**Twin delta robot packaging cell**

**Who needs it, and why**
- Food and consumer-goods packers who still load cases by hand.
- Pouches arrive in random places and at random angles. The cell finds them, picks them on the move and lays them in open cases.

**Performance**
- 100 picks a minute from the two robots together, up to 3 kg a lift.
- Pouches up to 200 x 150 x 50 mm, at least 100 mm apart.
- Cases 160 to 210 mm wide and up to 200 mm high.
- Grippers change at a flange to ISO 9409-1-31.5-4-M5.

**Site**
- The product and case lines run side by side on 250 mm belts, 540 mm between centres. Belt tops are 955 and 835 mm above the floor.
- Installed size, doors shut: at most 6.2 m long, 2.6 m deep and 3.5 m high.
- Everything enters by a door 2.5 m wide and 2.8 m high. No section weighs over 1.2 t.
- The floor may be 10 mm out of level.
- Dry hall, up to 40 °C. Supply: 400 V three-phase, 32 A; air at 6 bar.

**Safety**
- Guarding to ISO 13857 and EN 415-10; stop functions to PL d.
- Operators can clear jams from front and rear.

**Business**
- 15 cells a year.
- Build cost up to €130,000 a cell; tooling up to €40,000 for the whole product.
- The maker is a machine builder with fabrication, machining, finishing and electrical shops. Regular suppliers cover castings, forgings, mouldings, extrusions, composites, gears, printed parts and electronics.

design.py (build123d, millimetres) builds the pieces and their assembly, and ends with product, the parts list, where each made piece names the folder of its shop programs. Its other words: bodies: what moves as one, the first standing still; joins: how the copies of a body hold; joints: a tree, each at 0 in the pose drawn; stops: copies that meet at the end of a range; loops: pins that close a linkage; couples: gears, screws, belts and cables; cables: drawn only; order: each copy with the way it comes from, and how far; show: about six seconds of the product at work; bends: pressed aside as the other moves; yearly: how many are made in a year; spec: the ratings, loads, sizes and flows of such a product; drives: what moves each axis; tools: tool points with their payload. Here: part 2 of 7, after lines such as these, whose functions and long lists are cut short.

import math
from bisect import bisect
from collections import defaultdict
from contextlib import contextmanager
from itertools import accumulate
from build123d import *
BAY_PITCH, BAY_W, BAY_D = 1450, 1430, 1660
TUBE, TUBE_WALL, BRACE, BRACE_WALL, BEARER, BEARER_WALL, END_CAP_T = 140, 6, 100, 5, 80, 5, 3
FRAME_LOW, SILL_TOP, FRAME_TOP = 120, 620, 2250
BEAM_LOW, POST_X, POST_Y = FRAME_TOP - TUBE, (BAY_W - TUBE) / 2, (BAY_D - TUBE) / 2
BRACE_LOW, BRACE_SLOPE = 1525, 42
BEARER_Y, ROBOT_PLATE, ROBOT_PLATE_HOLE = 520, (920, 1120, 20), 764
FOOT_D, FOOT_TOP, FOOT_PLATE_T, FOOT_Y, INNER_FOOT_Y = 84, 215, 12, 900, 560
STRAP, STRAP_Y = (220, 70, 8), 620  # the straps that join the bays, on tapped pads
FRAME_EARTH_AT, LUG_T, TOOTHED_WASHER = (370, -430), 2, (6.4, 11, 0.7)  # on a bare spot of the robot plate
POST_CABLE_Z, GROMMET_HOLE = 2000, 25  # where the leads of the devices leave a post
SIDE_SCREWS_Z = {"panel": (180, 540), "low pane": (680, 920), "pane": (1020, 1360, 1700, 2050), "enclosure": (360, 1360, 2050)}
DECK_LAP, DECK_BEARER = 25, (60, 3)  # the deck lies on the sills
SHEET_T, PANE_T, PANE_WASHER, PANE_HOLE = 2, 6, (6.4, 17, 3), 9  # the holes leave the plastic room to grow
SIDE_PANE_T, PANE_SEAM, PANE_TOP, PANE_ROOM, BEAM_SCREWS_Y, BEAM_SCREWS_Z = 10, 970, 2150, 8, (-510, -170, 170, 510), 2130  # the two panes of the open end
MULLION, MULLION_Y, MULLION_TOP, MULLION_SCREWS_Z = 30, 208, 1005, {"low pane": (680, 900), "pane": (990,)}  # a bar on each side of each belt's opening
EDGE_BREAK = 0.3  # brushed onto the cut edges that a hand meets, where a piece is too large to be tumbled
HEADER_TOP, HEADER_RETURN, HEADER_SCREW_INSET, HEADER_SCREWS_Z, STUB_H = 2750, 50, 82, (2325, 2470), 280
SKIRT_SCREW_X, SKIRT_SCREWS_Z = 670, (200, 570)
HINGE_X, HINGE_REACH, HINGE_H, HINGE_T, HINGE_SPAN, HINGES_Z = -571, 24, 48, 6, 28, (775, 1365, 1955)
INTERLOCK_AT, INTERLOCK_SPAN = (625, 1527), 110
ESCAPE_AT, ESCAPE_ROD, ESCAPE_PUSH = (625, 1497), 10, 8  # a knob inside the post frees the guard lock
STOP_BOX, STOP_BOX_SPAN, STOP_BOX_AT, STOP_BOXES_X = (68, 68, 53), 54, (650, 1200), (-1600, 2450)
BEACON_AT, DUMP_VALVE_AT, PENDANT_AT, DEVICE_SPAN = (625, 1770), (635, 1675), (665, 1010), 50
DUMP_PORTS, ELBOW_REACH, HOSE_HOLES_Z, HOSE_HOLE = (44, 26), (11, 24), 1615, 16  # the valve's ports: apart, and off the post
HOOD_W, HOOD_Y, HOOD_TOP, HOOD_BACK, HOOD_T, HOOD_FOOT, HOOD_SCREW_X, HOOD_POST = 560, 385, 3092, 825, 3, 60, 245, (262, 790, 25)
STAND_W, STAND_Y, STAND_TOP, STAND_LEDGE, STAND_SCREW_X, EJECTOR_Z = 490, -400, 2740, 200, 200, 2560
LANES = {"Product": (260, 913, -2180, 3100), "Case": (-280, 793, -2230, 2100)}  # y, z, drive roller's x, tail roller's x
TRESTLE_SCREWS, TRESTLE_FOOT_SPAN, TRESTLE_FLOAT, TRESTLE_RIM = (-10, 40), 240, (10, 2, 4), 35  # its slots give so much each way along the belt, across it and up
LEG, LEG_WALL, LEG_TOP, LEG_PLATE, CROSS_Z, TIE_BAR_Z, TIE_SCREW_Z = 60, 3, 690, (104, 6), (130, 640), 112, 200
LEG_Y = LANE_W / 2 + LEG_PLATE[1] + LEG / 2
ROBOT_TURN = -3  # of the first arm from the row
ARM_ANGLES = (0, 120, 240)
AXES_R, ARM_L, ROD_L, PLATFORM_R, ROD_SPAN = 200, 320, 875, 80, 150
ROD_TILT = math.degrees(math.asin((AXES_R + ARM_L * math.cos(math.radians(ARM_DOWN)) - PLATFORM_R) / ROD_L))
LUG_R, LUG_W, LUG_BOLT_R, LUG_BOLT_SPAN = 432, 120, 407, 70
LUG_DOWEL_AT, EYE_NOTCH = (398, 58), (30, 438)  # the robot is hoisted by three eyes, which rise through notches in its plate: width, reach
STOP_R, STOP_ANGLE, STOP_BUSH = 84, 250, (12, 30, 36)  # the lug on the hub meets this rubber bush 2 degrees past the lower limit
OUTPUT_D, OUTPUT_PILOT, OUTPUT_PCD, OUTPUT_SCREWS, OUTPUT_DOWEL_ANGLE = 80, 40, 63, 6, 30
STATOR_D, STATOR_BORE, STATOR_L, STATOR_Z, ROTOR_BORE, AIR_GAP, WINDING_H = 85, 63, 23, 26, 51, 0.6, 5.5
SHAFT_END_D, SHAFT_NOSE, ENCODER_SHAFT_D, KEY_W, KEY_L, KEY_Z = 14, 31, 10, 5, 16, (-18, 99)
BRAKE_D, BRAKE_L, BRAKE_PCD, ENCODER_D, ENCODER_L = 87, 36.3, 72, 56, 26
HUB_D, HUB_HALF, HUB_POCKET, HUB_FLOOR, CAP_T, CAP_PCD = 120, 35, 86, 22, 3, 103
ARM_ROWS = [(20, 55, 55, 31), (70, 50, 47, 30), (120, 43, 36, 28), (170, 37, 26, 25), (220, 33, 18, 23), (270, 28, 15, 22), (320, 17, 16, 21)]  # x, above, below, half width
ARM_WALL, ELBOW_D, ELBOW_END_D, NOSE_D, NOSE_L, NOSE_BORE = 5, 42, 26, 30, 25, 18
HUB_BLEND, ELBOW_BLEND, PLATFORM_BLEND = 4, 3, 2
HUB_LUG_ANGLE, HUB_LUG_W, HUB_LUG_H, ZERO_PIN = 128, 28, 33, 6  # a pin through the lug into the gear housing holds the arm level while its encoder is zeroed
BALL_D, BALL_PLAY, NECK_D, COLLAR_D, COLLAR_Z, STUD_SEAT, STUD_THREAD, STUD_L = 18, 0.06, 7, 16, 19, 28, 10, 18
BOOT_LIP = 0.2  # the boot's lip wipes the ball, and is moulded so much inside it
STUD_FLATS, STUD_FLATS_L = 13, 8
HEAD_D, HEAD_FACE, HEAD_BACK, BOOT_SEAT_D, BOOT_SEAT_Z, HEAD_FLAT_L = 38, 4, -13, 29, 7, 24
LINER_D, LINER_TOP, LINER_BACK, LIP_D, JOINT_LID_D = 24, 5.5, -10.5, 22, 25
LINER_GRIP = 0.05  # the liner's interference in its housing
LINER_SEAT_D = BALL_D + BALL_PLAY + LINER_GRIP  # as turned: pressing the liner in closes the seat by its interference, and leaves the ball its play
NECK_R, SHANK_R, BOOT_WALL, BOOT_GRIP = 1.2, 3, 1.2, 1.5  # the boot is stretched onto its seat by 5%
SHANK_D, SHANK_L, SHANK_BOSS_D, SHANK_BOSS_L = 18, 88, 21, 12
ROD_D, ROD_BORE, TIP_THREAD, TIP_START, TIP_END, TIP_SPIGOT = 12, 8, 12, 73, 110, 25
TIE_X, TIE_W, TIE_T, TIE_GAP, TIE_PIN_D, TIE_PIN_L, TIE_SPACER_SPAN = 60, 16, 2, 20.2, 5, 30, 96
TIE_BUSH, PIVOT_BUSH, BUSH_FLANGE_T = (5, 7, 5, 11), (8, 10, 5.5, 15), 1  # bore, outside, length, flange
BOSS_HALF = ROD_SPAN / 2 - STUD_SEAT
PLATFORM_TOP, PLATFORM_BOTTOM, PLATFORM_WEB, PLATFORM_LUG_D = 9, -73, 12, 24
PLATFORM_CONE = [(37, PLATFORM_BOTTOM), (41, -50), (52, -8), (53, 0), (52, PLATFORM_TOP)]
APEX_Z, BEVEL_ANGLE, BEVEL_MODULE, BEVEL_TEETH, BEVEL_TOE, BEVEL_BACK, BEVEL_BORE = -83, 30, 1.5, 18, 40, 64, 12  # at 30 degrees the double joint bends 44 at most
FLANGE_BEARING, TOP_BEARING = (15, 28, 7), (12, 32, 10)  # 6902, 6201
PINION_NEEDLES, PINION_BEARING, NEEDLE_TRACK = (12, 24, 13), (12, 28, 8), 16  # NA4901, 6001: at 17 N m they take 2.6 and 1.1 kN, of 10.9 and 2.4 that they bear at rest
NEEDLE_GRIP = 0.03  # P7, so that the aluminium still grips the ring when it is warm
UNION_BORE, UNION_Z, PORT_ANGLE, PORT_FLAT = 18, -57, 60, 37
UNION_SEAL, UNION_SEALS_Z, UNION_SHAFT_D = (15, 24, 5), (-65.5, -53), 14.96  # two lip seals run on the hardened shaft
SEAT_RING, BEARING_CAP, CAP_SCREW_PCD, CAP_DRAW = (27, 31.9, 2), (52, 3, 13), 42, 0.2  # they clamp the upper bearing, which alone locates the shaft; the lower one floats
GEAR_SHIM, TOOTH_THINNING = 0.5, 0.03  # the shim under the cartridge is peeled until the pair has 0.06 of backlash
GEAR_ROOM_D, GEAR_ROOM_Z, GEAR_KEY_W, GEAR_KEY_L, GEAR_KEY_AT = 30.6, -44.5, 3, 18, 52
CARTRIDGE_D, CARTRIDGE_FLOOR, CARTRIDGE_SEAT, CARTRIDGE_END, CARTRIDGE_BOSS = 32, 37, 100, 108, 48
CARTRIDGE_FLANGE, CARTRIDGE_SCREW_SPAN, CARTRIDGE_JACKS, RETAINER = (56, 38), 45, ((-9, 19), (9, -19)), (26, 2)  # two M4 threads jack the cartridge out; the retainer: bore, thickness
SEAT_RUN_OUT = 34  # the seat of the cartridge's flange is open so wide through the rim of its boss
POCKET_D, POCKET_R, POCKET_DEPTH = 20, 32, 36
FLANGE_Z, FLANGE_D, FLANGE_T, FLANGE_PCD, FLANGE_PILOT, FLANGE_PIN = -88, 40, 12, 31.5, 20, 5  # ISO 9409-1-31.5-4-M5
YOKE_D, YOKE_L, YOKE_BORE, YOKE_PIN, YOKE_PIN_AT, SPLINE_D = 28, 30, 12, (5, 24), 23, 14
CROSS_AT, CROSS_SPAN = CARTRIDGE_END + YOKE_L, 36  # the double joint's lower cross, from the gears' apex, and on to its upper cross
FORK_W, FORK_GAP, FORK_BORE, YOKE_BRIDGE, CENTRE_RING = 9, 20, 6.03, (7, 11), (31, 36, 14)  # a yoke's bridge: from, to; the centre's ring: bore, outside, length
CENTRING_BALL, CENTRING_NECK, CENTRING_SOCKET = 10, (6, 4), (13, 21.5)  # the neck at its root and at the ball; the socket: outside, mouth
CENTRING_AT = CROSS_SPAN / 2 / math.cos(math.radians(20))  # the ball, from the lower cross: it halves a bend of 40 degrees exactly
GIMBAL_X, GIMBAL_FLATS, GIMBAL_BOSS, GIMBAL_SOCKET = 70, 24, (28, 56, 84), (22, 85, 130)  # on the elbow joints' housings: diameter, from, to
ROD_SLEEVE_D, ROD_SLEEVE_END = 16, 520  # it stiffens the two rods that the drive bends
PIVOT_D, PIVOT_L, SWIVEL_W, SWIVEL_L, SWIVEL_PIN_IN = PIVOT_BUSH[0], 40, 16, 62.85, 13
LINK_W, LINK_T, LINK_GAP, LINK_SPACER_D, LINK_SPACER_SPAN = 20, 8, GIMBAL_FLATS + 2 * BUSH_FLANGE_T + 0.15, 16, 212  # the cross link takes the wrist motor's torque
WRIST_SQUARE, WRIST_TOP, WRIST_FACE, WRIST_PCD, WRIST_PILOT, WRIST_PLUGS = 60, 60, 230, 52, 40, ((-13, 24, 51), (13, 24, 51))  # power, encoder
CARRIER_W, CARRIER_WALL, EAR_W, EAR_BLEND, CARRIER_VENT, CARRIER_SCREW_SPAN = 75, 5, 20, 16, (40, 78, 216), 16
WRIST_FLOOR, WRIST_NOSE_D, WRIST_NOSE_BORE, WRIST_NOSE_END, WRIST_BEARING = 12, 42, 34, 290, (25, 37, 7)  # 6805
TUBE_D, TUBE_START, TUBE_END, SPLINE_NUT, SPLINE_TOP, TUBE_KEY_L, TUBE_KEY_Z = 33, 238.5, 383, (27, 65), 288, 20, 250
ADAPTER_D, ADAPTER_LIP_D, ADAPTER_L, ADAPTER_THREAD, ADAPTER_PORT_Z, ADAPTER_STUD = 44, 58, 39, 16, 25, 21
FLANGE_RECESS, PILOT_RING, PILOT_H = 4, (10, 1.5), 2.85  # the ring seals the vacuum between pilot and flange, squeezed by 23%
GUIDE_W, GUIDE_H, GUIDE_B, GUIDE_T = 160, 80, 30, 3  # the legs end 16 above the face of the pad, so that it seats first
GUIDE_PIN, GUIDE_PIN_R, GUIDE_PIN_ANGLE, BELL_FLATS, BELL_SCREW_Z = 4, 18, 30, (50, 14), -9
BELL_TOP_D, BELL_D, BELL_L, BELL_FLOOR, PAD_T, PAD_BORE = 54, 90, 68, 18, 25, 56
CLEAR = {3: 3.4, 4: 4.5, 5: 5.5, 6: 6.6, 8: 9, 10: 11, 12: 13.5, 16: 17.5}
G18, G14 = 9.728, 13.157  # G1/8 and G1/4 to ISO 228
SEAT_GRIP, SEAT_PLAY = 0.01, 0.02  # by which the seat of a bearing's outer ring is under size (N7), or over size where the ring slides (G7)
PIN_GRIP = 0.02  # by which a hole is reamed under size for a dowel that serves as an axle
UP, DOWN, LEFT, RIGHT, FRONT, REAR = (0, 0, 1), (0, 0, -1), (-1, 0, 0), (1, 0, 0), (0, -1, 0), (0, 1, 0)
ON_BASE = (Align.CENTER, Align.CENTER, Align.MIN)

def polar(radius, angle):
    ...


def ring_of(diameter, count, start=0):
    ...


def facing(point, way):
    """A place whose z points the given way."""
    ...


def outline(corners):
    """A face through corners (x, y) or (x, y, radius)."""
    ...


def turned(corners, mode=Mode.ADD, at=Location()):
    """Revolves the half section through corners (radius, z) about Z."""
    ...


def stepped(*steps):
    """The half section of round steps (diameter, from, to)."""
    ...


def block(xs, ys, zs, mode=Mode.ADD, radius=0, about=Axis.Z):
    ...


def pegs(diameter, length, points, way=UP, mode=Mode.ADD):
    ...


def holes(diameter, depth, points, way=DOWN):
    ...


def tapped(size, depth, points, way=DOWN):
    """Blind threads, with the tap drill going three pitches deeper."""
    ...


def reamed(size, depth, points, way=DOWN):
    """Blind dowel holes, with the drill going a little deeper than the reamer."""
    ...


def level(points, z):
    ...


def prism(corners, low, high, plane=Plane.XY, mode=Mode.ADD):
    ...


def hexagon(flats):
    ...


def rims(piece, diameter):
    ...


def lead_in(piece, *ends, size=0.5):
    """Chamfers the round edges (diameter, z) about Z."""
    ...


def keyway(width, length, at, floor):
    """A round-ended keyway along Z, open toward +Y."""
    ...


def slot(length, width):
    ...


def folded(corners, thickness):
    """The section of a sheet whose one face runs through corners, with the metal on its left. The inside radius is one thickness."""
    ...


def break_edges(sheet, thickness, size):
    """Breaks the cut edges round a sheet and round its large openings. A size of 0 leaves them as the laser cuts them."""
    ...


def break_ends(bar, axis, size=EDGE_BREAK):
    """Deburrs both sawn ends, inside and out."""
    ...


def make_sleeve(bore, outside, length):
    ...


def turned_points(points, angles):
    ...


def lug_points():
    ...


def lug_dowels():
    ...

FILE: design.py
def make_stator():
    outer, inner = STATOR_D / 2 - 2.2, STATOR_BORE / 2 + 1.3
    with BuildPart() as stator:
        turned([(STATOR_BORE / 2, 0), (inner, 0), (inner, -WINDING_H, 2), (outer, -WINDING_H, 2), (outer, 0), (STATOR_D / 2, 0), (STATOR_D / 2, STATOR_L), (outer, STATOR_L),
                (outer, STATOR_L + WINDING_H, 2), (inner, STATOR_L + WINDING_H, 2), (inner, STATOR_L), (STATOR_BORE / 2, STATOR_L)])
        with Locations((0, 0, STATOR_L / 2)), PolarLocations(STATOR_BORE / 2, 18):
            Box(2.4, 1.2, STATOR_L, mode=Mode.SUBTRACT)  # slot mouths
    return stator.part


def make_rotor():
    outer = STATOR_BORE / 2 - AIR_GAP
    with BuildPart() as rotor:
        turned([(ROTOR_BORE / 2, -2), (outer, -2), (outer, STATOR_L + 2), (ROTOR_BORE / 2, STATOR_L + 2)])
        with Locations((0, 0, STATOR_L / 2)), PolarLocations(outer, 20):
            Box(5, 0.5, STATOR_L + 4, mode=Mode.SUBTRACT)  # between the magnets
    return rotor.part


def make_brake_body():
    with BuildPart() as body:
        turned([(12.5, 6.05), (BRAKE_D / 2, 6.05), (BRAKE_D / 2, BRAKE_L), (12.5, BRAKE_L)])
        pegs(8, 7, level(ring_of(BRAKE_PCD, 3, 90), 0))
        holes(4.3, BRAKE_L, level(ring_of(BRAKE_PCD, 3, 90), BRAKE_L))
        holes(3, 8, level(ring_of(BRAKE_PCD, 2), BRAKE_L))  # for the encoder
    return body.part


def make_brake_disc():
    with BuildPart() as disc:
        turned(stepped((BRAKE_PCD - 10, 0.05, 6), (24, 6, 18)))
        holes(SHAFT_END_D, 18, [(0, 0, 18)])
        block((-KEY_W / 2, KEY_W / 2), (0, SHAFT_END_D / 2 + 2.3), (0, 18), Mode.SUBTRACT)
    return disc.part


def make_encoder_case():
    with BuildPart() as case:
        turned([(0, 0), (BRAKE_D / 2, 0), (BRAKE_D / 2, 3), (ENCODER_D / 2, 3), (ENCODER_D / 2, ENCODER_L, 3), (0, ENCODER_L)])
        block((-9, 9), (-ENCODER_D / 2 - 10, 0), (8, 22))  # socket
        holes(20.1, ENCODER_L - 4.9, [(0, 0, 0)], UP)
        holes(9, 3, level(ring_of(BRAKE_PCD, 3, 90), 3))  # round the heads of the brake's screws
        holes(CLEAR[3], 3, level(ring_of(BRAKE_PCD, 2), 3))
    return case.part


# ---- Upper arm
def arm_section(x, above, below, half, power=3.5):
    """A full oval across X, whose halves lean in from the parting at z = 0 by their draft."""
    middle, depth, edges = (below - above) / 2, (above + below) / 2, []
    lean = half * math.tan(math.radians(2))
    for side in (1, -1):
        turns = [k * math.pi / 400 for k in range(401)]
        rise = [abs(math.sin(t)) ** (2 / power) if 0 < k < 400 else 0 for k, t in enumerate(turns)]
        fine = [Vector(x, middle + (depth - lean * r) * math.copysign(abs(math.cos(t)) ** (2 / power), math.cos(t)), side * half * r) for t, r in zip(turns, rise)]
        run = [0, *accumulate((b - a).length for a, b in zip(fine, fine[1:]))]
        spots = [(bisect(run, s := run[-1] * k / 12) - 1, s) for k in range(1, 12)]
        points = [fine[0], *(fine[i] + (fine[i + 1] - fine[i]) * ((s - run[i]) / (run[i + 1] - run[i])) for i, s in spots), fine[-1]]
        ways = [Vector(0, -lean, way * side * half).normalized() * (run[-1] / 12) for way in (1, -1)]
        edges.append(Edge.make_spline(points, ways, parameters=list(range(13)), scale=False))
    return Wire(edges)


def arm_outside():
    with BuildPart(mode=Mode.PRIVATE) as arm:
        add(Solid.make_loft([arm_section(*row) for row in ARM_ROWS]))
        turned([(0, -HUB_HALF), (HUB_D / 2, -HUB_HALF), (HUB_D / 2 + 1, 0.5), (HUB_D / 2, HUB_HALF), (0, HUB_HALF)], at=Rot(0, 0, 180))
        turned([(0, -BOSS_HALF), (ELBOW_END_D / 2, -BOSS_HALF), (ELBOW_D / 2 - 1, -22, 30), (ELBOW_D / 2, 0.5), (ELBOW_D / 2 - 1, 22, 30), (ELBOW_END_D / 2, BOSS_HALF), (0, BOSS_HALF)], at=Pos(ARM_L, 0, 0) * Rot(0, 0, 60))
        pegs(NOSE_D, NOSE_L - 3, [(ARM_L + 3, 0, 0)], RIGHT)
        fillet([edge for edge in arm.edges().filter_by(GeomType.BSPLINE) if all(abs(math.hypot((edge @ t).X, (edge @ t).Y) - HUB_D / 2 - 0.5) < 0.6 for t in (0, 0.3, 0.6, 1))], HUB_BLEND)
        fillet([edge for edge in arm.edges().filter_by(GeomType.BSPLINE) if (box := edge.bounding_box()).size.X > 1 and ARM_L - 25 < box.min.X and box.max.X < ARM_L + 1], ELBOW_BLEND)
        extrude(Rot(0, 0, HUB_LUG_ANGLE) * Pos(STOP_R - 20, 0) * slot(HUB_LUG_W + 40, HUB_LUG_W), HUB_LUG_H, taper=2)
    return arm.part


def arm_room():
    """The hollow from the hub to the nose, where its core comes out."""
    rows = [(x, above - ARM_WALL, below - ARM_WALL, min(half - ARM_WALL, HUB_FLOOR - 2.5)) for x, above, below, half in ARM_ROWS]
    rows[0] = (rows[0][0], 28, 28, rows[0][3])
    rows[1] = (rows[1][0], 38, 36, rows[1][3])
    rows[-1] = (ARM_L - 6, 11, 10.5, 12)
    with BuildPart(mode=Mode.PRIVATE) as room:
        add(Solid.make_loft([arm_section(*row) for row in rows]))
        pegs(NOSE_BORE - 3, 30, [(ARM_L - 16, 0, 0)], RIGHT)
    return room.part


def make_upper_arm():
    with BuildPart() as arm:
        add(arm_outside())
        turned([(0, HUB_HALF), (OUTPUT_PILOT / 2 - 0.02, HUB_HALF), (OUTPUT_PILOT / 2 - 0.02, HUB_HALF + 4), (0, HUB_HALF + 4)])
        add(arm_room(), mode=Mode.SUBTRACT)
        holes(HUB_POCKET, HUB_HALF + HUB_FLOOR, [(0, 0, HUB_FLOOR)])
        holes(NOSE_BORE, NOSE_L - 8, [(ARM_L + NOSE_L, 0, 0)], LEFT)
        holes(CLEAR[6], HUB_HALF - HUB_FLOOR, level(ring_of(OUTPUT_PCD, OUTPUT_SCREWS), HUB_HALF))
        holes(6, HUB_HALF - HUB_FLOOR, [(*polar(OUTPUT_PCD / 2, OUTPUT_DOWEL_ANGLE), HUB_HALF)])
        holes(ZERO_PIN, HUB_LUG_H, [(*polar(STOP_R, HUB_LUG_ANGLE), HUB_LUG_H)])
        tapped(4, 10, level(ring_of(CAP_PCD, 4, 45), -HUB_HALF), UP)
        for side in (-1, 1):
            tapped(STUD_THREAD, STUD_L + 3, [(ARM_L, 0, side * BOSS_HALF)], (0, 0, -side))
    return arm.part


def make_hub_cap():
    with BuildPart() as cap:
        Cylinder(HUB_D / 2 - 1, CAP_T, align=ON_BASE)
        holes(CLEAR[4], CAP_T, level(ring_of(CAP_PCD, 4, 45), CAP_T))
    return cap.part


# ---- Ball joints, rods and ties
def make_ball_stud(grinding_stock=0):
    with BuildPart() as stud:
        Sphere(BALL_D / 2 + grinding_stock)
        turned([(0, 0), (NECK_D / 2, 0), (NECK_D / 2, COLLAR_Z - 4.5), (COLLAR_D / 2, COLLAR_Z), (COLLAR_D / 2, STUD_SEAT), (3.9, STUD_SEAT), (3.9, STUD_SEAT + 3), (STUD_THREAD / 2, STUD_SEAT + 3),
                (STUD_THREAD / 2, STUD_SEAT + STUD_L - 1), (STUD_THREAD / 2 - 1, STUD_SEAT + STUD_L), (0, STUD_SEAT + STUD_L)])
        fillet(rims(stud, NECK_D).sort_by(Axis.Z)[0], NECK_R)
        block((-9, 9), (-9, 9), (-BALL_D, 1 - BALL_D / 2), Mode.SUBTRACT)
        for side in (-1, 1):  # spanner flats
            block(sorted((side * STUD_FLATS / 2, side * COLLAR_D)), (-9, 9), (STUD_SEAT - STUD_FLATS_L, STUD_SEAT), Mode.SUBTRACT)
    return stud.part


def housing_blank(shank, bores):
    """A housing as turned: a ball on a shank, whose half section follows from the neck on, with bores (diameter, depth) in its end."""
    with BuildPart(mode=Mode.PRIVATE) as blank:
        Sphere(HEAD_D / 2, rotation=(0, 90, 0))
        turned([(0, 0), (SHANK_D / 2, 0), *shank, (0, shank[-1][1])], at=Rot(0, 90, 0))
        fillet(rims(blank, SHANK_D).sort_by(Axis.X)[0], SHANK_R)
        block((-HEAD_D, 1.5 - HEAD_D / 2), (-HEAD_D, HEAD_D), (-HEAD_D, HEAD_D), Mode.SUBTRACT)
        for diameter, depth in bores:
            holes(diameter, depth, [(shank[-1][1], 0, 0)], LEFT)
    return blank.part


def joint_blank():
    return housing_blank([(SHANK_D / 2, SHANK_L - SHANK_BOSS_L - 3), (SHANK_BOSS_D / 2, SHANK_L - SHANK_BOSS_L), (SHANK_BOSS_D / 2, SHANK_L)], [(TIP_THREAD, 18), (10.2, 23)])


def gimbal_blank():
    (boss, start, end), (socket, floor, mouth) = GIMBAL_BOSS, GIMBAL_SOCKET
    return housing_blank([(SHANK_D / 2, start - 6), (boss / 2, start), (boss / 2, end), (socket / 2, end + 6), (socket / 2, mouth)], [(ROD_SLEEVE_D + 0.1, mouth - floor)])


def joint_head():
    """The flats, the boot's seat and the liner's bore in a housing's ball."""
    block((-HEAD_D, HEAD_FLAT_L), (-HEAD_D, HEAD_D), (HEAD_FACE, HEAD_D), Mode.SUBTRACT)
    block((-HEAD_D, HEAD_FLAT_L), (-HEAD_D, HEAD_D), (-HEAD_D, HEAD_BACK), Mode.SUBTRACT)
    pegs(BOOT_SEAT_D, BOOT_SEAT_Z - HEAD_FACE, [(0, 0, HEAD_FACE)])
    turned(stepped((JOINT_LID_D, HEAD_BACK, LINER_BACK), (LINER_D, LINER_BACK, LINER_TOP), (LIP_D, LINER_TOP, BOOT_SEAT_Z)), Mode.SUBTRACT)


def make_joint_housing():
    with BuildPart() as housing:
        add(joint_blank())
        joint_head()
        holes(TIE_PIN_D - PIN_GRIP, SHANK_D, [(TIE_X, -SHANK_D / 2, 0)], REAR)
    return housing.part


def make_gimbal_housing():
    """The elbow joints of the first arm carry the wrist drive, so that its loads bend no threaded tip."""
    boss, start, end = GIMBAL_BOSS
    with BuildPart() as housing:
        add(gimbal_blank())
        joint_head()
        for side in (-1, 1):
            block((start - 6, end + 6), sorted((side * GIMBAL_FLATS / 2, side * boss)), (-boss, boss), Mode.SUBTRACT)
        holes(PIVOT_D - PIN_GRIP, boss, [(GIMBAL_X, -boss / 2, 0)], REAR)
    return housing.part


def make_liner_ring():
    radius, outside = LINER_SEAT_D / 2, (LINER_D + LINER_GRIP) / 2
    with BuildPart() as ring:  # it wraps 20 degrees past the ball's equator
        turned([(0, 0), (outside, 0), (outside, LINER_TOP), (LIP_D / 2 - 0.5, LINER_TOP), polar(radius, 20), (0, polar(radius, 20)[1])])
        Sphere(radius, mode=Mode.SUBTRACT)
    return ring.part


def make_liner_cup():
    with BuildPart() as cup:
        turned(stepped((LINER_D + LINER_GRIP, LINER_BACK, 0)))
        Sphere(LINER_SEAT_D / 2, mode=Mode.SUBTRACT)
        holes(13, -LINER_BACK, [(0, 0, 0)])  # grease room
    return cup.part


def make_joint_lid():
    with BuildPart() as lid:
        turned(stepped((JOINT_LID_D + 0.06, HEAD_BACK, LINER_BACK)))
        lead_in(lid, (JOINT_LID_D + 0.06, LINER_BACK), size=0.3)
    return lid.part


BOOT_INSIDE = [((BOOT_SEAT_D - BOOT_GRIP) / 2, HEAD_FACE), ((BOOT_SEAT_D - BOOT_GRIP) / 2, BOOT_SEAT_Z), (LIP_D / 2 - 0.1, BOOT_SEAT_Z), polar(BALL_D / 2 - BOOT_LIP, 25)]


def make_boot():
    """It sits on the housing, and its lip rides on the ball, so that the rod's swing doesn't stretch it."""
    rim, top = BOOT_SEAT_D / 2 + BOOT_WALL, BOOT_SEAT_Z + BOOT_WALL
    with BuildPart() as boot:
        turned([*BOOT_INSIDE, polar(BALL_D / 2 - BOOT_LIP, 31), (LIP_D / 2 - 0.3, top), (rim, top, 1), (rim, HEAD_FACE)])
    return boot.part


def make_rod_tip():
    with BuildPart() as tip:
        turned(stepped((TIP_THREAD, TIP_START, TIP_END), (ROD_BORE - 0.1, TIP_END, TIP_END + TIP_SPIGOT)))
        lead_in(tip, (TIP_THREAD, TIP_START), (ROD_BORE - 0.1, TIP_END + TIP_SPIGOT), size=1)
    return tip.part


def make_tie_plate():
    with BuildPart() as plate:
        extrude(slot(ROD_SPAN + TIE_W, TIE_W), TIE_T)
        holes(TIE_BUSH[1], TIE_T, [(side * ROD_SPAN / 2, 0, TIE_T) for side in (-1, 1)])
        holes(CLEAR[4], TIE_T, [(side * TIE_SPACER_SPAN / 2, 0, TIE_T) for side in (-1, 1)])
        extrude([Pos(side * (ROD_SPAN + TIE_SPACER_SPAN) / 4, 0) * slot(13, 5) for side in (-1, 1)], TIE_T, mode=Mode.SUBTRACT)
    return plate.part


# ---- Wrist drive
def make_link_plate():
    with BuildPart() as plate:
        extrude(slot(LINK_SPACER_SPAN + LINK_W, LINK_W), LINK_T)
        holes(PIVOT_BUSH[1], LINK_T, [(x, 0, LINK_T) for x in (-ROD_SPAN / 2, 0, ROD_SPAN / 2)])
        holes(CLEAR[6], LINK_T, [(side * LINK_SPACER_SPAN / 2, 0, LINK_T) for side in (-1, 1)])
    return plate.part


def make_link_spacer():
    return make_sleeve(6, LINK_SPACER_D, LINK_GAP)


def make_swivel_block():
    with BuildPart() as swivel:
        Box(SWIVEL_W, GIMBAL_FLATS, SWIVEL_L)
        holes(PIVOT_D - PIN_GRIP, GIMBAL_FLATS, [(0, -GIMBAL_FLATS / 2, 0)], REAR)
        for side in (-1, 1):
            reamed(PIVOT_D - PIN_GRIP, SWIVEL_PIN_IN, [(0, 0, side * SWIVEL_L / 2)], (0, 0, -side))
    return swivel.part


def carrier_cutouts(x):
    """What is milled away beside the ears, which are slim where they swing between the link's plates."""
    low, high = EAR_W / 2, CARRIER_W / 2 + EAR_BLEND / 2
    return [Plane.YZ.offset(x) * outline([(side * y, z, EAR_BLEND) for y, z in ((low, -3 * EAR_W / 2), (high, -3 * EAR_W / 2), (high, WRIST_TOP), (low, WRIST_TOP))]) for side in (-1, 1)]


def carrier_vent(angle):
    width, top, bottom = CARRIER_VENT
    return Rot(0, 0, angle) * (Plane.YZ.offset(CARRIER_W / 2) * outline([(y, z, 18) for y, z in ((-width / 2, top), (width / 2, top), (width / 2, bottom), (-width / 2, bottom))]))


def carrier_screws(side):
    """In the two faces that no rod comes near."""
    return [(x * CARRIER_SCREW_SPAN / 2, side * CARRIER_W / 2, WRIST_FACE + WRIST_FLOOR / 2) for x in (-1, 1)]


def make_wrist_carrier():
    """A square tube, open on all sides for the motor's heat."""
    with BuildPart() as carrier:
        square_tube(CARRIER_W, CARRIER_WALL, -EAR_W / 2, WRIST_FACE + WRIST_FLOOR + 2)
        extrude(carrier_cutouts(-CARRIER_W / 2), CARRIER_W, dir=RIGHT, mode=Mode.SUBTRACT)
        for angle in (0, 90):
            extrude(carrier_vent(angle), CARRIER_W, dir=(*polar(-1, angle), 0), mode=Mode.SUBTRACT)
        holes(PIVOT_BUSH[1], CARRIER_W, [(-CARRIER_W / 2, 0, 0)], RIGHT)
        holes(CLEAR[5], CARRIER_W, carrier_screws(-1), REAR)
    return carrier.part


NOSE_PLATE = CARRIER_W - 2 * CARRIER_WALL - 0.1


def nose_blank():
    _, seat, width = WRIST_BEARING
    back = WRIST_FACE + WRIST_FLOOR
    with BuildPart(mode=Mode.PRIVATE) as blank:
        turned(stepped((88, WRIST_FACE, back), (WRIST_NOSE_D, back, WRIST_NOSE_END)))
        turned(stepped((WRIST_PILOT + 0.03, WRIST_FACE, WRIST_FACE + 3.5), (WRIST_NOSE_BORE, WRIST_FACE + 3.5, WRIST_NOSE_END - width), (seat - SEAT_GRIP, WRIST_NOSE_END - width, WRIST_NOSE_END)), Mode.SUBTRACT)
        lead_in(blank, (WRIST_PILOT + 0.03, WRIST_FACE), (seat - SEAT_GRIP, WRIST_NOSE_END))
    return blank.part


def make_wrist_nose():
    """The motor's flange and heat sink. Its bearing takes the tilt of the shaft line off the gearhead."""
    half = NOSE_PLATE / 2
    with BuildPart() as nose:
        add(nose_blank())
        block((-half, half), (-half, half), (WRIST_FACE, WRIST_NOSE_END), Mode.INTERSECT, CARRIER_WALL + 1)
        holes(CLEAR[5], WRIST_FLOOR, level(ring_of(WRIST_PCD, 4, 45), WRIST_FACE), UP)
        holes(7, WRIST_NOSE_D / 2, [(0, -WRIST_NOSE_D / 2, TUBE_KEY_Z)], REAR)  # for the set screw
        for side in (-1, 1):
            tapped(5, 9, [(x, side * half, z) for x, _, z in carrier_screws(side)], (0, -side, 0))
    return nose.part


def make_wrist_motor():
    half = WRIST_SQUARE / 2
    with BuildPart() as motor:
        turned(stepped((WRIST_SQUARE - 2, WRIST_TOP, WRIST_TOP + 25), (WRIST_SQUARE, WRIST_TOP + 25, WRIST_FACE), (WRIST_PILOT, WRIST_FACE, WRIST_FACE + 3)))
        block((-half, half), (-half, half), (WRIST_TOP + 25, WRIST_FACE - 50), radius=6)
        for x, y, z in WRIST_PLUGS:  # angled, keyed plugs
            block((x - 8, x + 8), (0, y), (2 * z - WRIST_TOP, WRIST_TOP), radius=3)
        holes(17.1, 33.1, [(0, 0, WRIST_FACE + 3)])
        holes(5, 11, level(ring_of(WRIST_PCD, 4, 45), WRIST_FACE))
    return motor.part


def make_wrist_output():
    with BuildPart() as output:
        turned(stepped((17, WRIST_FACE - 30, TUBE_KEY_Z - 12), (SHAFT_END_D, TUBE_KEY_Z - 12, TUBE_KEY_Z + 12)))
        keyway(KEY_W, TUBE_KEY_L, TUBE_KEY_Z, SHAFT_END_D / 2 - 3)
    return output.part

def make_drive_tube():
    bore, _, width = WRIST_BEARING
    nut = TUBE_END - SPLINE_NUT[1]
    with BuildPart() as tube:
        turned(stepped((bore - 1, TUBE_START, WRIST_NOSE_END - width), (bore + 0.01, WRIST_NOSE_END - width, WRIST_NOSE_END), (bore + 2.5, WRIST_NOSE_END, nut - 6), (TUBE_D, nut - 6, TUBE_END)))
        turned(stepped((SHAFT_END_D, TUBE_START, TUBE_KEY_Z + 15), (20, TUBE_KEY_Z + 15, nut), (SPLINE_NUT[0] + 0.05, nut, TUBE_END)), Mode.SUBTRACT)
        lead_in(tube, (SHAFT_END_D, TUBE_START), (bore - 1, TUBE_START), (SPLINE_NUT[0] + 0.05, TUBE_END))
        block((0, SHAFT_END_D / 2 + 2.3), (-KEY_W / 2, KEY_W / 2), (TUBE_START, nut), Mode.SUBTRACT)
        holes(5, bore / 2, [(-bore / 2, 0, TUBE_KEY_Z)], RIGHT)
    return tube.part


def make_spline_nut():
    diameter, length = SPLINE_NUT
    with BuildPart() as nut:
        add(make_sleeve(SPLINE_D + 0.1, diameter, length))
        for side in (-1, 1):  # rows of balls
            block((-0.95, 0.95), sorted((side * (SPLINE_D / 2 - 0.75), side * (SPLINE_D / 2 + 1))), (0, length))
    return nut.part


def wrist_line():
    """From the gimbal to the double joint's centring ball, in the first arm's upright plane: its length, and its tilt from plumb."""
    up, ball = ROD_L - GIMBAL_X, CROSS_AT + CENTRING_AT
    dr = PLATFORM_R + polar(up, ROD_TILT)[1] - polar(ball, BEVEL_ANGLE)[1]
    dz = polar(up, ROD_TILT)[0] - APEX_Z - polar(ball, BEVEL_ANGLE)[0]
    return math.hypot(dr, dz), math.degrees(math.atan2(dr, dz))


def upper_cross():
    """Its distance from the gimbal, and its share of the double joint's bend."""
    length, tilt = wrist_line()
    along, off = polar(CENTRING_AT, tilt - BEVEL_ANGLE)
    bend = math.degrees(math.asin(off / CROSS_SPAN))
    return length + along - polar(CROSS_SPAN, bend)[0], bend


def make_spline_shaft():
    cross = upper_cross()[0]
    with BuildPart() as shaft:
        turned(stepped((SPLINE_D, SPLINE_TOP, cross - YOKE_L), (YOKE_BORE, cross - YOKE_L, cross - 16)))
        for side in (-1, 1):
            block((-1, 1), sorted((side * (SPLINE_D / 2 - 0.8), side * SPLINE_D)), (SPLINE_TOP, cross - 40), Mode.SUBTRACT)
        holes(YOKE_PIN[0], SPLINE_D, [(0, -SPLINE_D / 2, cross - YOKE_PIN_AT)], REAR)
    return shaft.part


def yoke_blank():
    """Hub and fork, with a bridge over the cross that carries the centring."""
    rim, gap, (under, top) = YOKE_D / 2, FORK_GAP / 2, YOKE_BRIDGE
    with BuildPart(mode=Mode.PRIVATE) as yoke:
        prism([(-rim, -16), (rim, -16), (rim, top, 8), (-rim, top, 8)], -FORK_W / 2, FORK_W / 2, Plane.XZ)
        prism([(-gap, -15), (gap, -15), (gap, under, 3), (-gap, under, 3)], -FORK_W, FORK_W, Plane.XZ, Mode.SUBTRACT)
        turned([(0, -YOKE_L), (7.5, -YOKE_L), (7.5, 1 - YOKE_L), (12.5, 1 - YOKE_L), (12.5, -19), (rim, -17), (rim, -15), (0, -15)])
        turned(stepped((YOKE_D, -YOKE_L, top)), Mode.INTERSECT)
        holes(YOKE_BORE, YOKE_L - 15, [(0, 0, -YOKE_L)], UP)
        holes(FORK_BORE, YOKE_D, [(-rim, 0, 0)], RIGHT)
        holes(YOKE_PIN[0], YOKE_D, [(-rim, 0, -YOKE_PIN_AT)], RIGHT)
    return yoke.part


def make_yoke():
    """Its ball slides in the other yoke's socket, and so keeps both crosses at the same angle."""
    (root, neck), bridge = CENTRING_NECK, YOKE_BRIDGE[1]
    with BuildPart() as yoke:
        add(yoke_blank())
        with Locations((0, 0, bridge)):
            Cone(root / 2, neck / 2, CENTRING_AT - neck - bridge, align=ON_BASE)
        with Locations((0, 0, CENTRING_AT)):
            Sphere(CENTRING_BALL / 2)
    return yoke.part


def make_socket_yoke():
    (outside, mouth), (under, top), bore = CENTRING_SOCKET, YOKE_BRIDGE, CENTRING_BALL + 0.03
    with BuildPart() as yoke:
        add(yoke_blank())
        turned([(0, under), (FORK_W / 2 - 1, under), (outside / 2, top + 2), (outside / 2, mouth), (bore / 2, mouth), (bore / 2, top + 2.5), (bore / 2 - 2, top + 0.5), (0, top + 0.5)])
    return yoke.part


def make_joint_centre():
    """A ring round the centring, with a fork at each end. The forks lie in one plane, so that the second cross cancels the first one's ripple."""
    (bore, outside, length), cross, ear = CENTRE_RING, CROSS_SPAN / 2, FORK_W / 2
    half = [(outside / 2, length / 2 + 2), (YOKE_D / 2, cross), (YOKE_D / 2, cross + ear), (FORK_GAP / 2 - 1, cross + ear), (FORK_GAP / 2 - 1, cross - ear), (bore / 2, 3)]
    with BuildPart() as centre:
        turned(half + [(radius, -z) for radius, z in half[::-1]])
        with BuildSketch(Plane.XZ):
            SlotCenterToCenter(CROSS_SPAN, FORK_W, rotation=90)
            Rectangle(2 * outside, length)
        extrude(amount=outside, both=True, mode=Mode.INTERSECT)
        with Locations((0, 0, -cross), (0, 0, cross)):
            Box(outside, FORK_GAP, CROSS_SPAN - length, mode=Mode.SUBTRACT)
        holes(FORK_BORE, outside, [(0, -outside / 2, z) for z in (-cross, cross)], REAR)
    return centre.part


def make_cross():
    with BuildPart() as cross:  # with its needle cups
        Sphere(6)
        for way in (LEFT, RIGHT, FRONT, REAR):
            turned(stepped((7.5, 0, 9.97), (6, 9.97, 13.5)), at=facing((0, 0, 0), way))
    return cross.part


# ---- Platform
PINION_PLACE = Pos(0, 0, APEX_Z) * Rot(0, BEVEL_ANGLE, 0)
PORT_PLACE = Rot(0, 0, PORT_ANGLE) * Pos(PORT_FLAT, 0, UNION_Z) * Rot(0, 90, 0)


def cartridge_screws():
    return pair((0, 0), CARTRIDGE_SCREW_SPAN)


def cartridge_flange(z, room=0):
    return Pos(0, 0, z) * Rot(0, 0, 90) * slot(*(size + 2 * room for size in CARTRIDGE_FLANGE))


def platform_casting():
    half, below = PLATFORM_LUG_D / 2, Solid.make_box(200, 200, 100, Plane((0, -100, -100)))
    star = [(46, -BOSS_HALF + 2), (PLATFORM_R + 3, -BOSS_HALF + 4), (PLATFORM_R + 3, -29), (56, -24), (56, 24), (PLATFORM_R + 3, 29), (PLATFORM_R + 3, BOSS_HALF - 4), (46, BOSS_HALF - 2)]
    with BuildPart(mode=Mode.PRIVATE) as platform:
        extrude(outline([(*point, 5) for point in turned_points(star, ARM_ANGLES)]), PLATFORM_WEB / 2, both=True, taper=6)
        turned([(0, PLATFORM_BOTTOM), *PLATFORM_CONE, (0, PLATFORM_TOP)])
        add(PINION_PLACE * Pos(0, 0, CARTRIDGE_FLOOR) * Solid.make_cone(CARTRIDGE_BOSS / 2 - 3, CARTRIDGE_BOSS / 2 + 1, 87) & below)  # boss round the pinion
        for x, y in cartridge_screws():  # and one under each screw of its cartridge
            add(PINION_PLACE * Pos(x, y, CARTRIDGE_SEAT - 35) * Solid.make_cone(2, 9, 35) & below)
        for angle in ARM_ANGLES:
            for side in (-1, 1):
                turned([(0, 23), (half - 7, 24), (half, 26, 5), (half, BOSS_HALF), (0, BOSS_HALF)], at=Rot(0, 0, angle) * Pos(PLATFORM_R, 0, 0) * Rot(-90 * side, 0, 0) * Rot(0, 0, 90))
        fillet([edge for edge in platform.edges().filter_by(GeomType.CIRCLE) if abs(abs(edge.center().Z) - PLATFORM_WEB / 2) < 0.01 and 50 < edge.radius < 54], PLATFORM_BLEND)
    return platform.part


def make_platform():
    ledge, (low, high), (_, seal, width), floating = APEX_Z + BEVEL_BACK - SEAT_RING[2], UNION_SEALS_Z, UNION_SEAL, FLANGE_BEARING[1] + SEAT_PLAY
    shim = CARTRIDGE_SEAT - GEAR_SHIM
    with BuildPart() as platform:
        add(platform_casting())
        turned(stepped((floating, PLATFORM_BOTTOM, low), (seal, low, low + width), (UNION_BORE, low + width, high), (seal, high, GEAR_ROOM_Z), (GEAR_ROOM_D, GEAR_ROOM_Z, ledge), (TOP_BEARING[1] - SEAT_GRIP, ledge, PLATFORM_TOP)), Mode.SUBTRACT)
        lead_in(platform, (floating, PLATFORM_BOTTOM), (seal, low), (seal, GEAR_ROOM_Z), (TOP_BEARING[1] - SEAT_GRIP, PLATFORM_TOP))
        tapped(4, 10, level(ring_of(CAP_SCREW_PCD, 3, 60), PLATFORM_TOP))
        turned(stepped((CARTRIDGE_D, CARTRIDGE_FLOOR, shim)), Mode.SUBTRACT, PINION_PLACE)
        extrude(PINION_PLACE * cartridge_flange(shim, 1), 20, mode=Mode.SUBTRACT)
        with BuildSketch(Plane(PINION_PLACE).offset(shim)):
            Rectangle(CARTRIDGE_BOSS, SEAT_RUN_OUT, align=(Align.MIN, Align.CENTER))
        extrude(amount=20, mode=Mode.SUBTRACT)
        tapped(5, 11, [(PINION_PLACE * Pos(*point, shim)).position for point in cartridge_screws()], -PINION_PLACE.z_axis.direction)
        holes(POCKET_D, POCKET_DEPTH, [(*polar(POCKET_R, angle), PLATFORM_TOP) for angle in ARM_ANGLES[1:]])
        add(PORT_PLACE * Solid.make_box(30, 60, 20, Plane((-10, -30, 0))), mode=Mode.SUBTRACT)  # flat for the vacuum fitting
        turned(stepped((4, -PORT_FLAT, -12), (8.8, -12, -8), (G18, -8, 0)), Mode.SUBTRACT, PORT_PLACE)
        for angle in ARM_ANGLES:
            for side in (-1, 1):
                turned(stepped((STUD_THREAD, 20, BOSS_HALF)), Mode.SUBTRACT, Rot(0, 0, angle) * Pos(PLATFORM_R, 0, 0) * Rot(90 * side, 0, 0))
    return platform.part


def make_bearing_cap():
    (flange, thickness, room), ring, under = BEARING_CAP, APEX_Z + BEVEL_BACK + TOP_BEARING[2], PLATFORM_TOP + CAP_DRAW
    with BuildPart() as cap:
        turned(stepped((SEAT_RING[1], ring, under), (flange, under, under + thickness)))
        holes(SEAT_RING[0], room, [(0, 0, ring)], UP)
        lead_in(cap, (SEAT_RING[1], ring))
        holes(CLEAR[4], thickness, level(ring_of(CAP_SCREW_PCD, 3, 60), under), UP)
    return cap.part


def make_bevel_gear():
    """Straight teeth, with the cone's apex at the origin. The shop cuts no bevel teeth, so the pair comes from a gear cutter"""
    cone = math.radians(BEVEL_ANGLE / 2)
    heel = BEVEL_MODULE * BEVEL_TEETH / 2 / math.sin(cone)
    spur = heel * math.tan(cone)  # the pitch radius on the back cone
    pressure = math.radians(20)

    def flank(rise, side):
        lean = math.acos(min(1, spur * math.cos(pressure) / (spur + rise)))
        half = (math.pi * BEVEL_MODULE / 2 - TOOTH_THINNING) / (2 * spur) + math.tan(pressure) - pressure - math.tan(lean) + lean
        radius, turn = heel * math.sin(cone) + rise * math.cos(cone), side * half / math.cos(cone)
        return Vector(radius * math.cos(turn), radius * math.sin(turn), heel * math.cos(cone) - rise * math.sin(cone))

    rises = [BEVEL_MODULE * k for k in (-1.4, -0.6, 0, 0.5, 1)]
    points = [flank(rise, -1) for rise in rises] + [flank(rise, 1) for rise in rises[::-1]]
    tooth = Solid.make_loft([Wire.make_polygon([p * (z / p.Z) for p in points]) for z in (BEVEL_TOE, heel * math.cos(cone))], ruled=True)
    root = flank(-1.25 * BEVEL_MODULE, 0)
    with BuildPart() as gear:
        turned([(0, BEVEL_TOE), (root.X * BEVEL_TOE / root.Z, BEVEL_TOE), (root.X, root.Z), (root.X, BEVEL_BACK - 1), (7.5, BEVEL_BACK - 1), (7.5, BEVEL_BACK), (0, BEVEL_BACK)])
        with PolarLocations(0, BEVEL_TEETH, 90 / BEVEL_TEETH):
            add(tooth)
        holes(BEVEL_BORE, BEVEL_BACK, [(0, 0, BEVEL_BACK)])
        block((-GEAR_KEY_W / 2, GEAR_KEY_W / 2), (0, BEVEL_BORE / 2 + 1.4), (0, BEVEL_BACK), Mode.SUBTRACT)
    return gear.part


def make_flange_shaft():
    bore, _, width = FLANGE_BEARING
    shoulder, nut = APEX_Z + BEVEL_TOE, APEX_Z + BEVEL_BACK + TOP_BEARING[2]
    with BuildPart() as shaft:
        turned(stepped((FLANGE_D, FLANGE_Z, FLANGE_Z + FLANGE_T), (19, FLANGE_Z + FLANGE_T, PLATFORM_BOTTOM), (bore + 0.01, PLATFORM_BOTTOM, PLATFORM_BOTTOM + width), (UNION_SHAFT_D, PLATFORM_BOTTOM + width, shoulder), (BEVEL_BORE, shoulder, nut + 8)))
        lead_in(shaft, (BEVEL_BORE, nut + 8), (UNION_SHAFT_D, shoulder))
        turned(stepped((FLANGE_PILOT, FLANGE_Z, FLANGE_Z + FLANGE_RECESS), (6, FLANGE_Z + FLANGE_RECESS, UNION_Z + 3)), Mode.SUBTRACT)
        holes(4, bore, [(-bore / 2, 0, UNION_Z)], RIGHT)
        holes(5, FLANGE_T, level(ring_of(FLANGE_PCD, 4), FLANGE_Z), UP)
        reamed(FLANGE_PIN, 8.5, [(*polar(FLANGE_PCD / 2, 45), FLANGE_Z)], UP)  # blind, so that the pin is shut in
        keyway(GEAR_KEY_W, GEAR_KEY_L, APEX_Z + GEAR_KEY_AT, BEVEL_BORE / 2 - 1.8)
    return shaft.part


def make_pinion_shaft():
    with BuildPart() as shaft:
        turned(stepped((15, BEVEL_TOE - 2, BEVEL_TOE), (BEVEL_BORE, BEVEL_TOE, CARTRIDGE_END - 0.2), (YOKE_BORE - 0.02, CARTRIDGE_END - 0.2, CROSS_AT - 16)))
        lead_in(shaft, (YOKE_BORE - 0.02, CROSS_AT - 16))
        holes(YOKE_PIN[0], YOKE_BORE, [(-YOKE_BORE / 2, 0, CROSS_AT - YOKE_PIN_AT)], RIGHT)
        keyway(GEAR_KEY_W, GEAR_KEY_L, GEAR_KEY_AT, BEVEL_BORE / 2 - 1.8)
    return shaft.part


def make_pinion_cartridge():
    front, rear, body = PINION_NEEDLES[1] - NEEDLE_GRIP, PINION_BEARING[1] - SEAT_GRIP, CARTRIDGE_D - SEAT_PLAY
    low, high, flange = BEVEL_BACK + PINION_NEEDLES[2], CARTRIDGE_END - PINION_BEARING[2], CARTRIDGE_END - CARTRIDGE_SEAT
    with BuildPart() as cartridge:
        turned(stepped((body, BEVEL_BACK, CARTRIDGE_SEAT)))
        extrude(cartridge_flange(CARTRIDGE_SEAT), flange)
        turned(stepped((front, BEVEL_BACK, low), (PINION_NEEDLES[1] - 2, low, high), (rear, high, CARTRIDGE_END)), Mode.SUBTRACT)
        lead_in(cartridge, (body, BEVEL_BACK), (front, BEVEL_BACK), (rear, CARTRIDGE_END))
        holes(CLEAR[5], flange, level(cartridge_screws(), CARTRIDGE_END))
        holes(4, flange, level(CARTRIDGE_JACKS, CARTRIDGE_END))
    return cartridge.part


def make_cartridge_plate(bore, thickness):
    """The shim under the cartridge's flange, or the retainer on it, which takes the pinion's thrust."""
    with BuildPart() as sheet:
        extrude(cartridge_flange(0), thickness)
        holes(bore, thickness, [(0, 0, 0)], UP)
        holes(CLEAR[5], thickness, level(cartridge_screws(), 0), UP)
    return sheet.part


# ---- Gripper
ADAPTER_RELIEF = (-ADAPTER_L - GUIDE_T - 1.6, -ADAPTER_L - GUIDE_T + 0.4)  # the step above it is thinner than the guide, so that the bell clamps that


def make_gripper_adapter():
    with BuildPart() as adapter:
        turned(stepped((ADAPTER_THREAD, -ADAPTER_L - ADAPTER_STUD, ADAPTER_RELIEF[0]), (13, *ADAPTER_RELIEF), (ADAPTER_THREAD + 2, ADAPTER_RELIEF[1], -ADAPTER_L), (ADAPTER_D, -ADAPTER_L, -6), (ADAPTER_LIP_D, -6, 0),
                       (FLANGE_PILOT - 0.03, 0, PILOT_H), (PILOT_RING[0], PILOT_H, FLANGE_RECESS - 0.2)))
        lead_in(adapter, (FLANGE_PILOT - 0.03, PILOT_H), (ADAPTER_THREAD, -ADAPTER_L - ADAPTER_STUD))
        holes(6, ADAPTER_L + ADAPTER_STUD + FLANGE_RECESS, [(0, 0, FLANGE_RECESS)])
        holes(CLEAR[5], ADAPTER_L, level(ring_of(FLANGE_PCD, 4), 0))
        holes(9.5, 9, level(ring_of(FLANGE_PCD, 4), -ADAPTER_L), UP)
        holes(FLANGE_PIN + 0.1, 8, [(*polar(FLANGE_PCD / 2, 45), 0)])
        reamed(GUIDE_PIN, 7.5, [(*polar(GUIDE_PIN_R, GUIDE_PIN_ANGLE), -ADAPTER_L)], UP)
        turned(stepped((4.2, -ADAPTER_D / 2, -8), (5, -8, 0)), Mode.SUBTRACT, VALVE_PLACE)
    return adapter.part


VALVE_PLACE = Rot(0, 0, 225) * Pos(ADAPTER_D / 2, 0, -ADAPTER_PORT_Z) * Rot(0, 90, 0)


def make_relief_valve():
    with BuildPart() as valve:
        turned([(0, -6), (2.5, -6), (2.5, 0), (5, 0), (5, 6), (12, 6, 2), (12, 28, 4), (0, 28)])
    return valve.part


def make_pouch_guide():
    half = GUIDE_W / 2
    with BuildPart() as guide:
        prism(folded([(half, -GUIDE_H), (half, 0), (-half, 0), (-half, -GUIDE_H)], GUIDE_T), -GUIDE_B / 2, GUIDE_B / 2, Plane.XZ)
        holes(ADAPTER_THREAD + 2.2, GUIDE_T, [(0, 0, 0)])
        holes(GUIDE_PIN + 0.2, GUIDE_T, [(*polar(GUIDE_PIN_R, GUIDE_PIN_ANGLE), 0)])
    return guide.part


def bell_blank():
    with BuildPart(mode=Mode.PRIVATE) as blank:
        turned([(ADAPTER_THREAD / 2, 0), (BELL_TOP_D / 2 - 1, 0), (BELL_TOP_D / 2, -1), (BELL_TOP_D / 2, -40), (BELL_D / 2, 4 - BELL_L), (BELL_D / 2, -BELL_L), (PAD_BORE / 2, -BELL_L),
                (BELL_TOP_D / 2 - 5, -45), (BELL_TOP_D / 2 - 5, -BELL_FLOOR), (ADAPTER_THREAD / 2, -BELL_FLOOR)])
    return blank.part


def make_suction_bell():
    flats, height = BELL_FLATS
    with BuildPart() as bell:  # tightened to 30 N m by its flats, and locked by a set screw
        add(bell_blank())
        for side in (-1, 1):
            block((-BELL_D, BELL_D), sorted((side * flats / 2, side * BELL_D)), (-height, 0), Mode.SUBTRACT)
        holes(6, flats / 2, [(0, flats / 2, BELL_SCREW_Z)], FRONT)
    return bell.part


# ---- Bay frame
def square_tube(width, wall, low, high, plane=Plane.XY):
    prism([(*corner, 2 * wall) for corner in ring_of(width * math.sqrt(2), 4, 45)], low, high, plane)
    prism([(*corner, wall) for corner in ring_of((width - 2 * wall) * math.sqrt(2), 4, 45)], low, high, plane, Mode.SUBTRACT)


def plate(width, height, thickness, radius=0, centre=(0, 0)):
    block((centre[0] - width / 2, centre[0] + width / 2), (centre[1] - height / 2, centre[1] + height / 2), (0, thickness), radius=radius)


def pair(at, span):
    """Two points, one above the other."""
    return [(at[0], at[1] + side * span / 2) for side in (-1, 1)]


def beside(at, span):
    return [(at[0] + side * span / 2, at[1]) for side in (-1, 1)]


def upright(points, y):
    return [(x, y, z) for x, z in points]


def sideways(points, x):
    return [(x, y, z) for y, z in points]


def post(side, small_holes, leads=(), hoses=()):
    """A corner post, with M5 holes (x, z) in its front for what it carries, and ways for their leads and hoses."""
    with BuildPart() as tube:
        square_tube(TUBE, TUBE_WALL, FRAME_LOW, BEAM_LOW)
        break_ends(tube, Axis.Z)
        holes(5, TUBE_WALL, [(x - side * POST_X, -TUBE / 2, z) for x, z in small_holes], REAR)
        if leads:
            holes(20, TUBE_WALL, [(x - POST_X, -TUBE / 2, z) for x, z in leads], REAR)
            holes(GROMMET_HOLE, TUBE_WALL, [(-TUBE / 2, 0, POST_CABLE_Z)], RIGHT)
            holes(ESCAPE_ROD + 2, TUBE, [(ESCAPE_AT[0] - POST_X, -TUBE / 2, ESCAPE_AT[1])], REAR)
        if hoses:
            holes(HOSE_HOLE, TUBE_WALL, [(x - POST_X, -TUBE / 2, z) for x, z in hoses], REAR)
        holes(6, TUBE_WALL, [(side * (SKIRT_SCREW_X - POST_X), -TUBE / 2, z) for z in SKIRT_SCREWS_Z], REAR)
        holes(6, TUBE_WALL, [(side * TUBE / 2, 0, z) for z in {z for row in SIDE_SCREWS_Z.values() for z in row}], (-side, 0, 0))
    return tube.part


def hinge_points(side):
    return [point for z in HINGES_Z for point in pair((HINGE_X + side * HINGE_REACH, z), HINGE_SPAN)]


def make_hinge_post():
    return post(-1, hinge_points(-1))


def make_latch_post():
    return post(1, pair(INTERLOCK_AT, INTERLOCK_SPAN) + pair(STOP_BOX_AT, STOP_BOX_SPAN), [INTERLOCK_AT, STOP_BOX_AT])


def hose_holes():
    return beside((DUMP_VALVE_AT[0], HOSE_HOLES_Z), DUMP_PORTS[0] + 2 * ELBOW_REACH[0])


def make_centre_post():
    return post(1, pair(INTERLOCK_AT, INTERLOCK_SPAN) + [point for at in (BEACON_AT, DUMP_VALVE_AT, PENDANT_AT) for point in pair(at, DEVICE_SPAN)], [INTERLOCK_AT, BEACON_AT, DUMP_VALVE_AT], hose_holes())


def make_grommet(wall, size=GROMMET_HOLE):
    with BuildPart() as grommet:
        hole = size / 2
        turned([(hole - 2.5, 2), (hole - 2.5, -wall - 2.5), (hole - 0.5, -wall - 2.5), (hole + 0.8, -wall), (hole, -wall), (hole, 0), (hole + 3, 0), (hole + 3, 2, 1)])
    return grommet.part


def make_top_beam():
    with BuildPart() as beam:
        square_tube(TUBE, TUBE_WALL, END_CAP_T - BAY_W / 2, BAY_W / 2 - END_CAP_T, Plane.YZ)
        holes(6, TUBE_WALL, [(-HOOD_POST[0], POST_Y - HOOD_POST[1], TUBE / 2)])
    return beam.part


def make_end_cap():
    with BuildPart() as cap:
        plate(TUBE, TUBE, END_CAP_T, 2 * TUBE_WALL)
    return cap.part


def make_front_sill():
    with BuildPart() as sill:
        square_tube(TUBE, TUBE_WALL, TUBE - BAY_W / 2, BAY_W / 2 - TUBE, Plane.YZ)
    return sill.part


def side_tube():
    square_tube(TUBE, TUBE_WALL, TUBE - BAY_D / 2, BAY_D / 2 - TUBE, Plane.XZ)


def make_side_beam():
    with BuildPart() as beam:
        side_tube()
        holes(CLEAR[12], TUBE_WALL, level(pair((0, 0), 2 * STRAP_Y), TUBE / 2))
    return beam.part


def make_end_beam():
    """The side beam of the open end, to which the pane is screwed."""
    with BuildPart() as beam:
        side_tube()
        holes(6, TUBE_WALL, [(-TUBE / 2, y, BEAM_SCREWS_Z - BEAM_LOW - TUBE / 2) for y in BEAM_SCREWS_Y], RIGHT)
    return beam.part


def make_mullion():
    """Its face lies at z = 0, with y up."""
    with BuildPart() as bar:
        block((-MULLION / 2, MULLION / 2), (SILL_TOP, MULLION_TOP), (-MULLION, 0))
        tapped(6, 12, [(0, z, 0) for row in MULLION_SCREWS_Z.values() for z in row])
    return bar.part


def make_deck():
    inner_x, inner_y = POST_X - TUBE / 2, POST_Y - TUBE / 2
    with BuildPart() as deck:
        plate(2 * (inner_x + DECK_LAP), 2 * (inner_y + DECK_LAP), SHEET_T)
        with GridLocations(2 * POST_X, 2 * POST_Y, 2, 2):
            Box(TUBE + 2, TUBE + 2, SHEET_T, align=ON_BASE, mode=Mode.SUBTRACT)
    return deck.part


def make_deck_bearer():
    with BuildPart() as bearer:
        square_tube(*DECK_BEARER, TUBE - BAY_W / 2, BAY_W / 2 - TUBE, Plane.YZ)
    return bearer.part


def trestle_feet(y=0):
    return pair((0, y), TRESTLE_FOOT_SPAN)


def make_side_sill():
    with BuildPart() as sill:
        side_tube()
        holes(CLEAR[12], TUBE_WALL, level(pair((0, 0), 2 * STRAP_Y), TUBE / 2))
        holes(8, TUBE_WALL, level([point for y, *_ in LANES.values() for point in trestle_feet(y)], TUBE / 2))
    return sill.part


def make_bottom_rail():
    with BuildPart() as rail:
        side_tube()
        holes(18, TUBE_WALL, level(pair((0, 0), 2 * INNER_FOOT_Y), -TUBE / 2), UP)
        holes(6, TUBE_WALL, [(-TUBE / 2, LANES["Case"][0] - LEG_Y, TIE_SCREW_Z - FRAME_LOW - TUBE / 2)], RIGHT)
    return rail.part


BRACE_L = (BEAM_LOW - BRACE_LOW) / math.sin(math.radians(BRACE_SLOPE))  # along its lower edge


def make_brace():
    slope = math.tan(math.radians(BRACE_SLOPE))
    with BuildPart() as brace:
        square_tube(BRACE, BRACE_WALL, 0, BRACE_L, Plane.YZ)
        prism([(0, -BRACE / 2), (BRACE_L, -BRACE / 2), (BRACE_L - BRACE / slope, BRACE / 2), (BRACE * slope, BRACE / 2)], -BRACE, BRACE, Plane.XZ, Mode.INTERSECT)
    return brace.part


def make_header_stub():
    shift = BRACE / 2 - HEADER_SCREW_INSET
    with BuildPart() as stub:
        square_tube(BRACE, TUBE_WALL, 0, STUB_H)
        holes(6, TUBE_WALL, [(shift, -BRACE / 2, z - FRAME_TOP) for z in HEADER_SCREWS_Z], REAR)
        holes(6, TUBE_WALL, [(BRACE / 2, -shift, z - FRAME_TOP) for z in HEADER_SCREWS_Z], LEFT)
    return stub.part


def make_bearer():
    with BuildPart() as bearer:
        square_tube(BEARER, BEARER_WALL, 25 - BAY_W / 2, BAY_W / 2 - 25, Plane.YZ)
    return bearer.part


def hood_feet():
    return beside((0, HOOD_Y + HOOD_FOOT / 2), 2 * HOOD_SCREW_X)


def stand_feet():
    return beside((0, STAND_Y - HOOD_FOOT / 2), 2 * STAND_SCREW_X)


def make_robot_plate(edge_break=EDGE_BREAK):
    with BuildPart() as mount:
        plate(*ROBOT_PLATE, 20)
        holes(ROBOT_PLATE_HOLE, ROBOT_PLATE[2], [(0, 0, 0)], UP)
        holes(CLEAR[16], ROBOT_PLATE[2], level(turned_points(lug_points(), [ROBOT_TURN]), 0), UP)
        holes(10, ROBOT_PLATE[2], level(turned_points(lug_dowels(), [ROBOT_TURN]), 0), UP)
        extrude([Rot(0, 0, angle + 60 + ROBOT_TURN) * Pos(EYE_NOTCH[1] - LUG_W / 2, 0) * slot(LUG_W, EYE_NOTCH[0]) for angle in ARM_ANGLES], ROBOT_PLATE[2], mode=Mode.SUBTRACT)
        holes(8, ROBOT_PLATE[2], level(hood_feet() + stand_feet(), 0), UP)
        holes(6, ROBOT_PLATE[2], level([FRAME_EARTH_AT], 0), UP)
        break_edges(mount, ROBOT_PLATE[2], edge_break)
    return mount.part


def make_foot_plate():
    back = FOOT_Y - POST_Y + TUBE / 2
    with BuildPart() as outrigger:
        prism([(-TUBE / 2, back), (-TUBE / 2, FOOT_Y - BAY_D / 2), (-30, -30, 15), (30, -30, 15), (TUBE / 2, FOOT_Y - BAY_D / 2), (TUBE / 2, back)], 0, FOOT_PLATE_T)
        holes(16, FOOT_PLATE_T, [(0, 0, 0)], UP)
        holes(20, FOOT_PLATE_T, [(0, FOOT_Y - POST_Y, 0)], UP)  # drains the post
    return outrigger.part


def make_foot_pad():
    with BuildPart() as pad:
        plate(80, 80, FOOT_PLATE_T, 8)
        holes(16, FOOT_PLATE_T, [(0, 0, 0)], UP)
    return pad.part


def make_levelling_foot():
    with BuildPart() as foot:
        turned([(0, 0), (FOOT_D / 2, 0), (FOOT_D / 2, 10), (16, 20), (12, 30), (8, 30), (8, FOOT_TOP), (0, FOOT_TOP)])
        prism(hexagon(20), 30, 42)
    return foot.part


def make_strap_pad():
    with BuildPart() as pad:
        plate(STRAP[1], STRAP[1], FOOT_PLATE_T, 8)
        holes(12, FOOT_PLATE_T, [(0, 0, 0)], UP)
    return pad.part
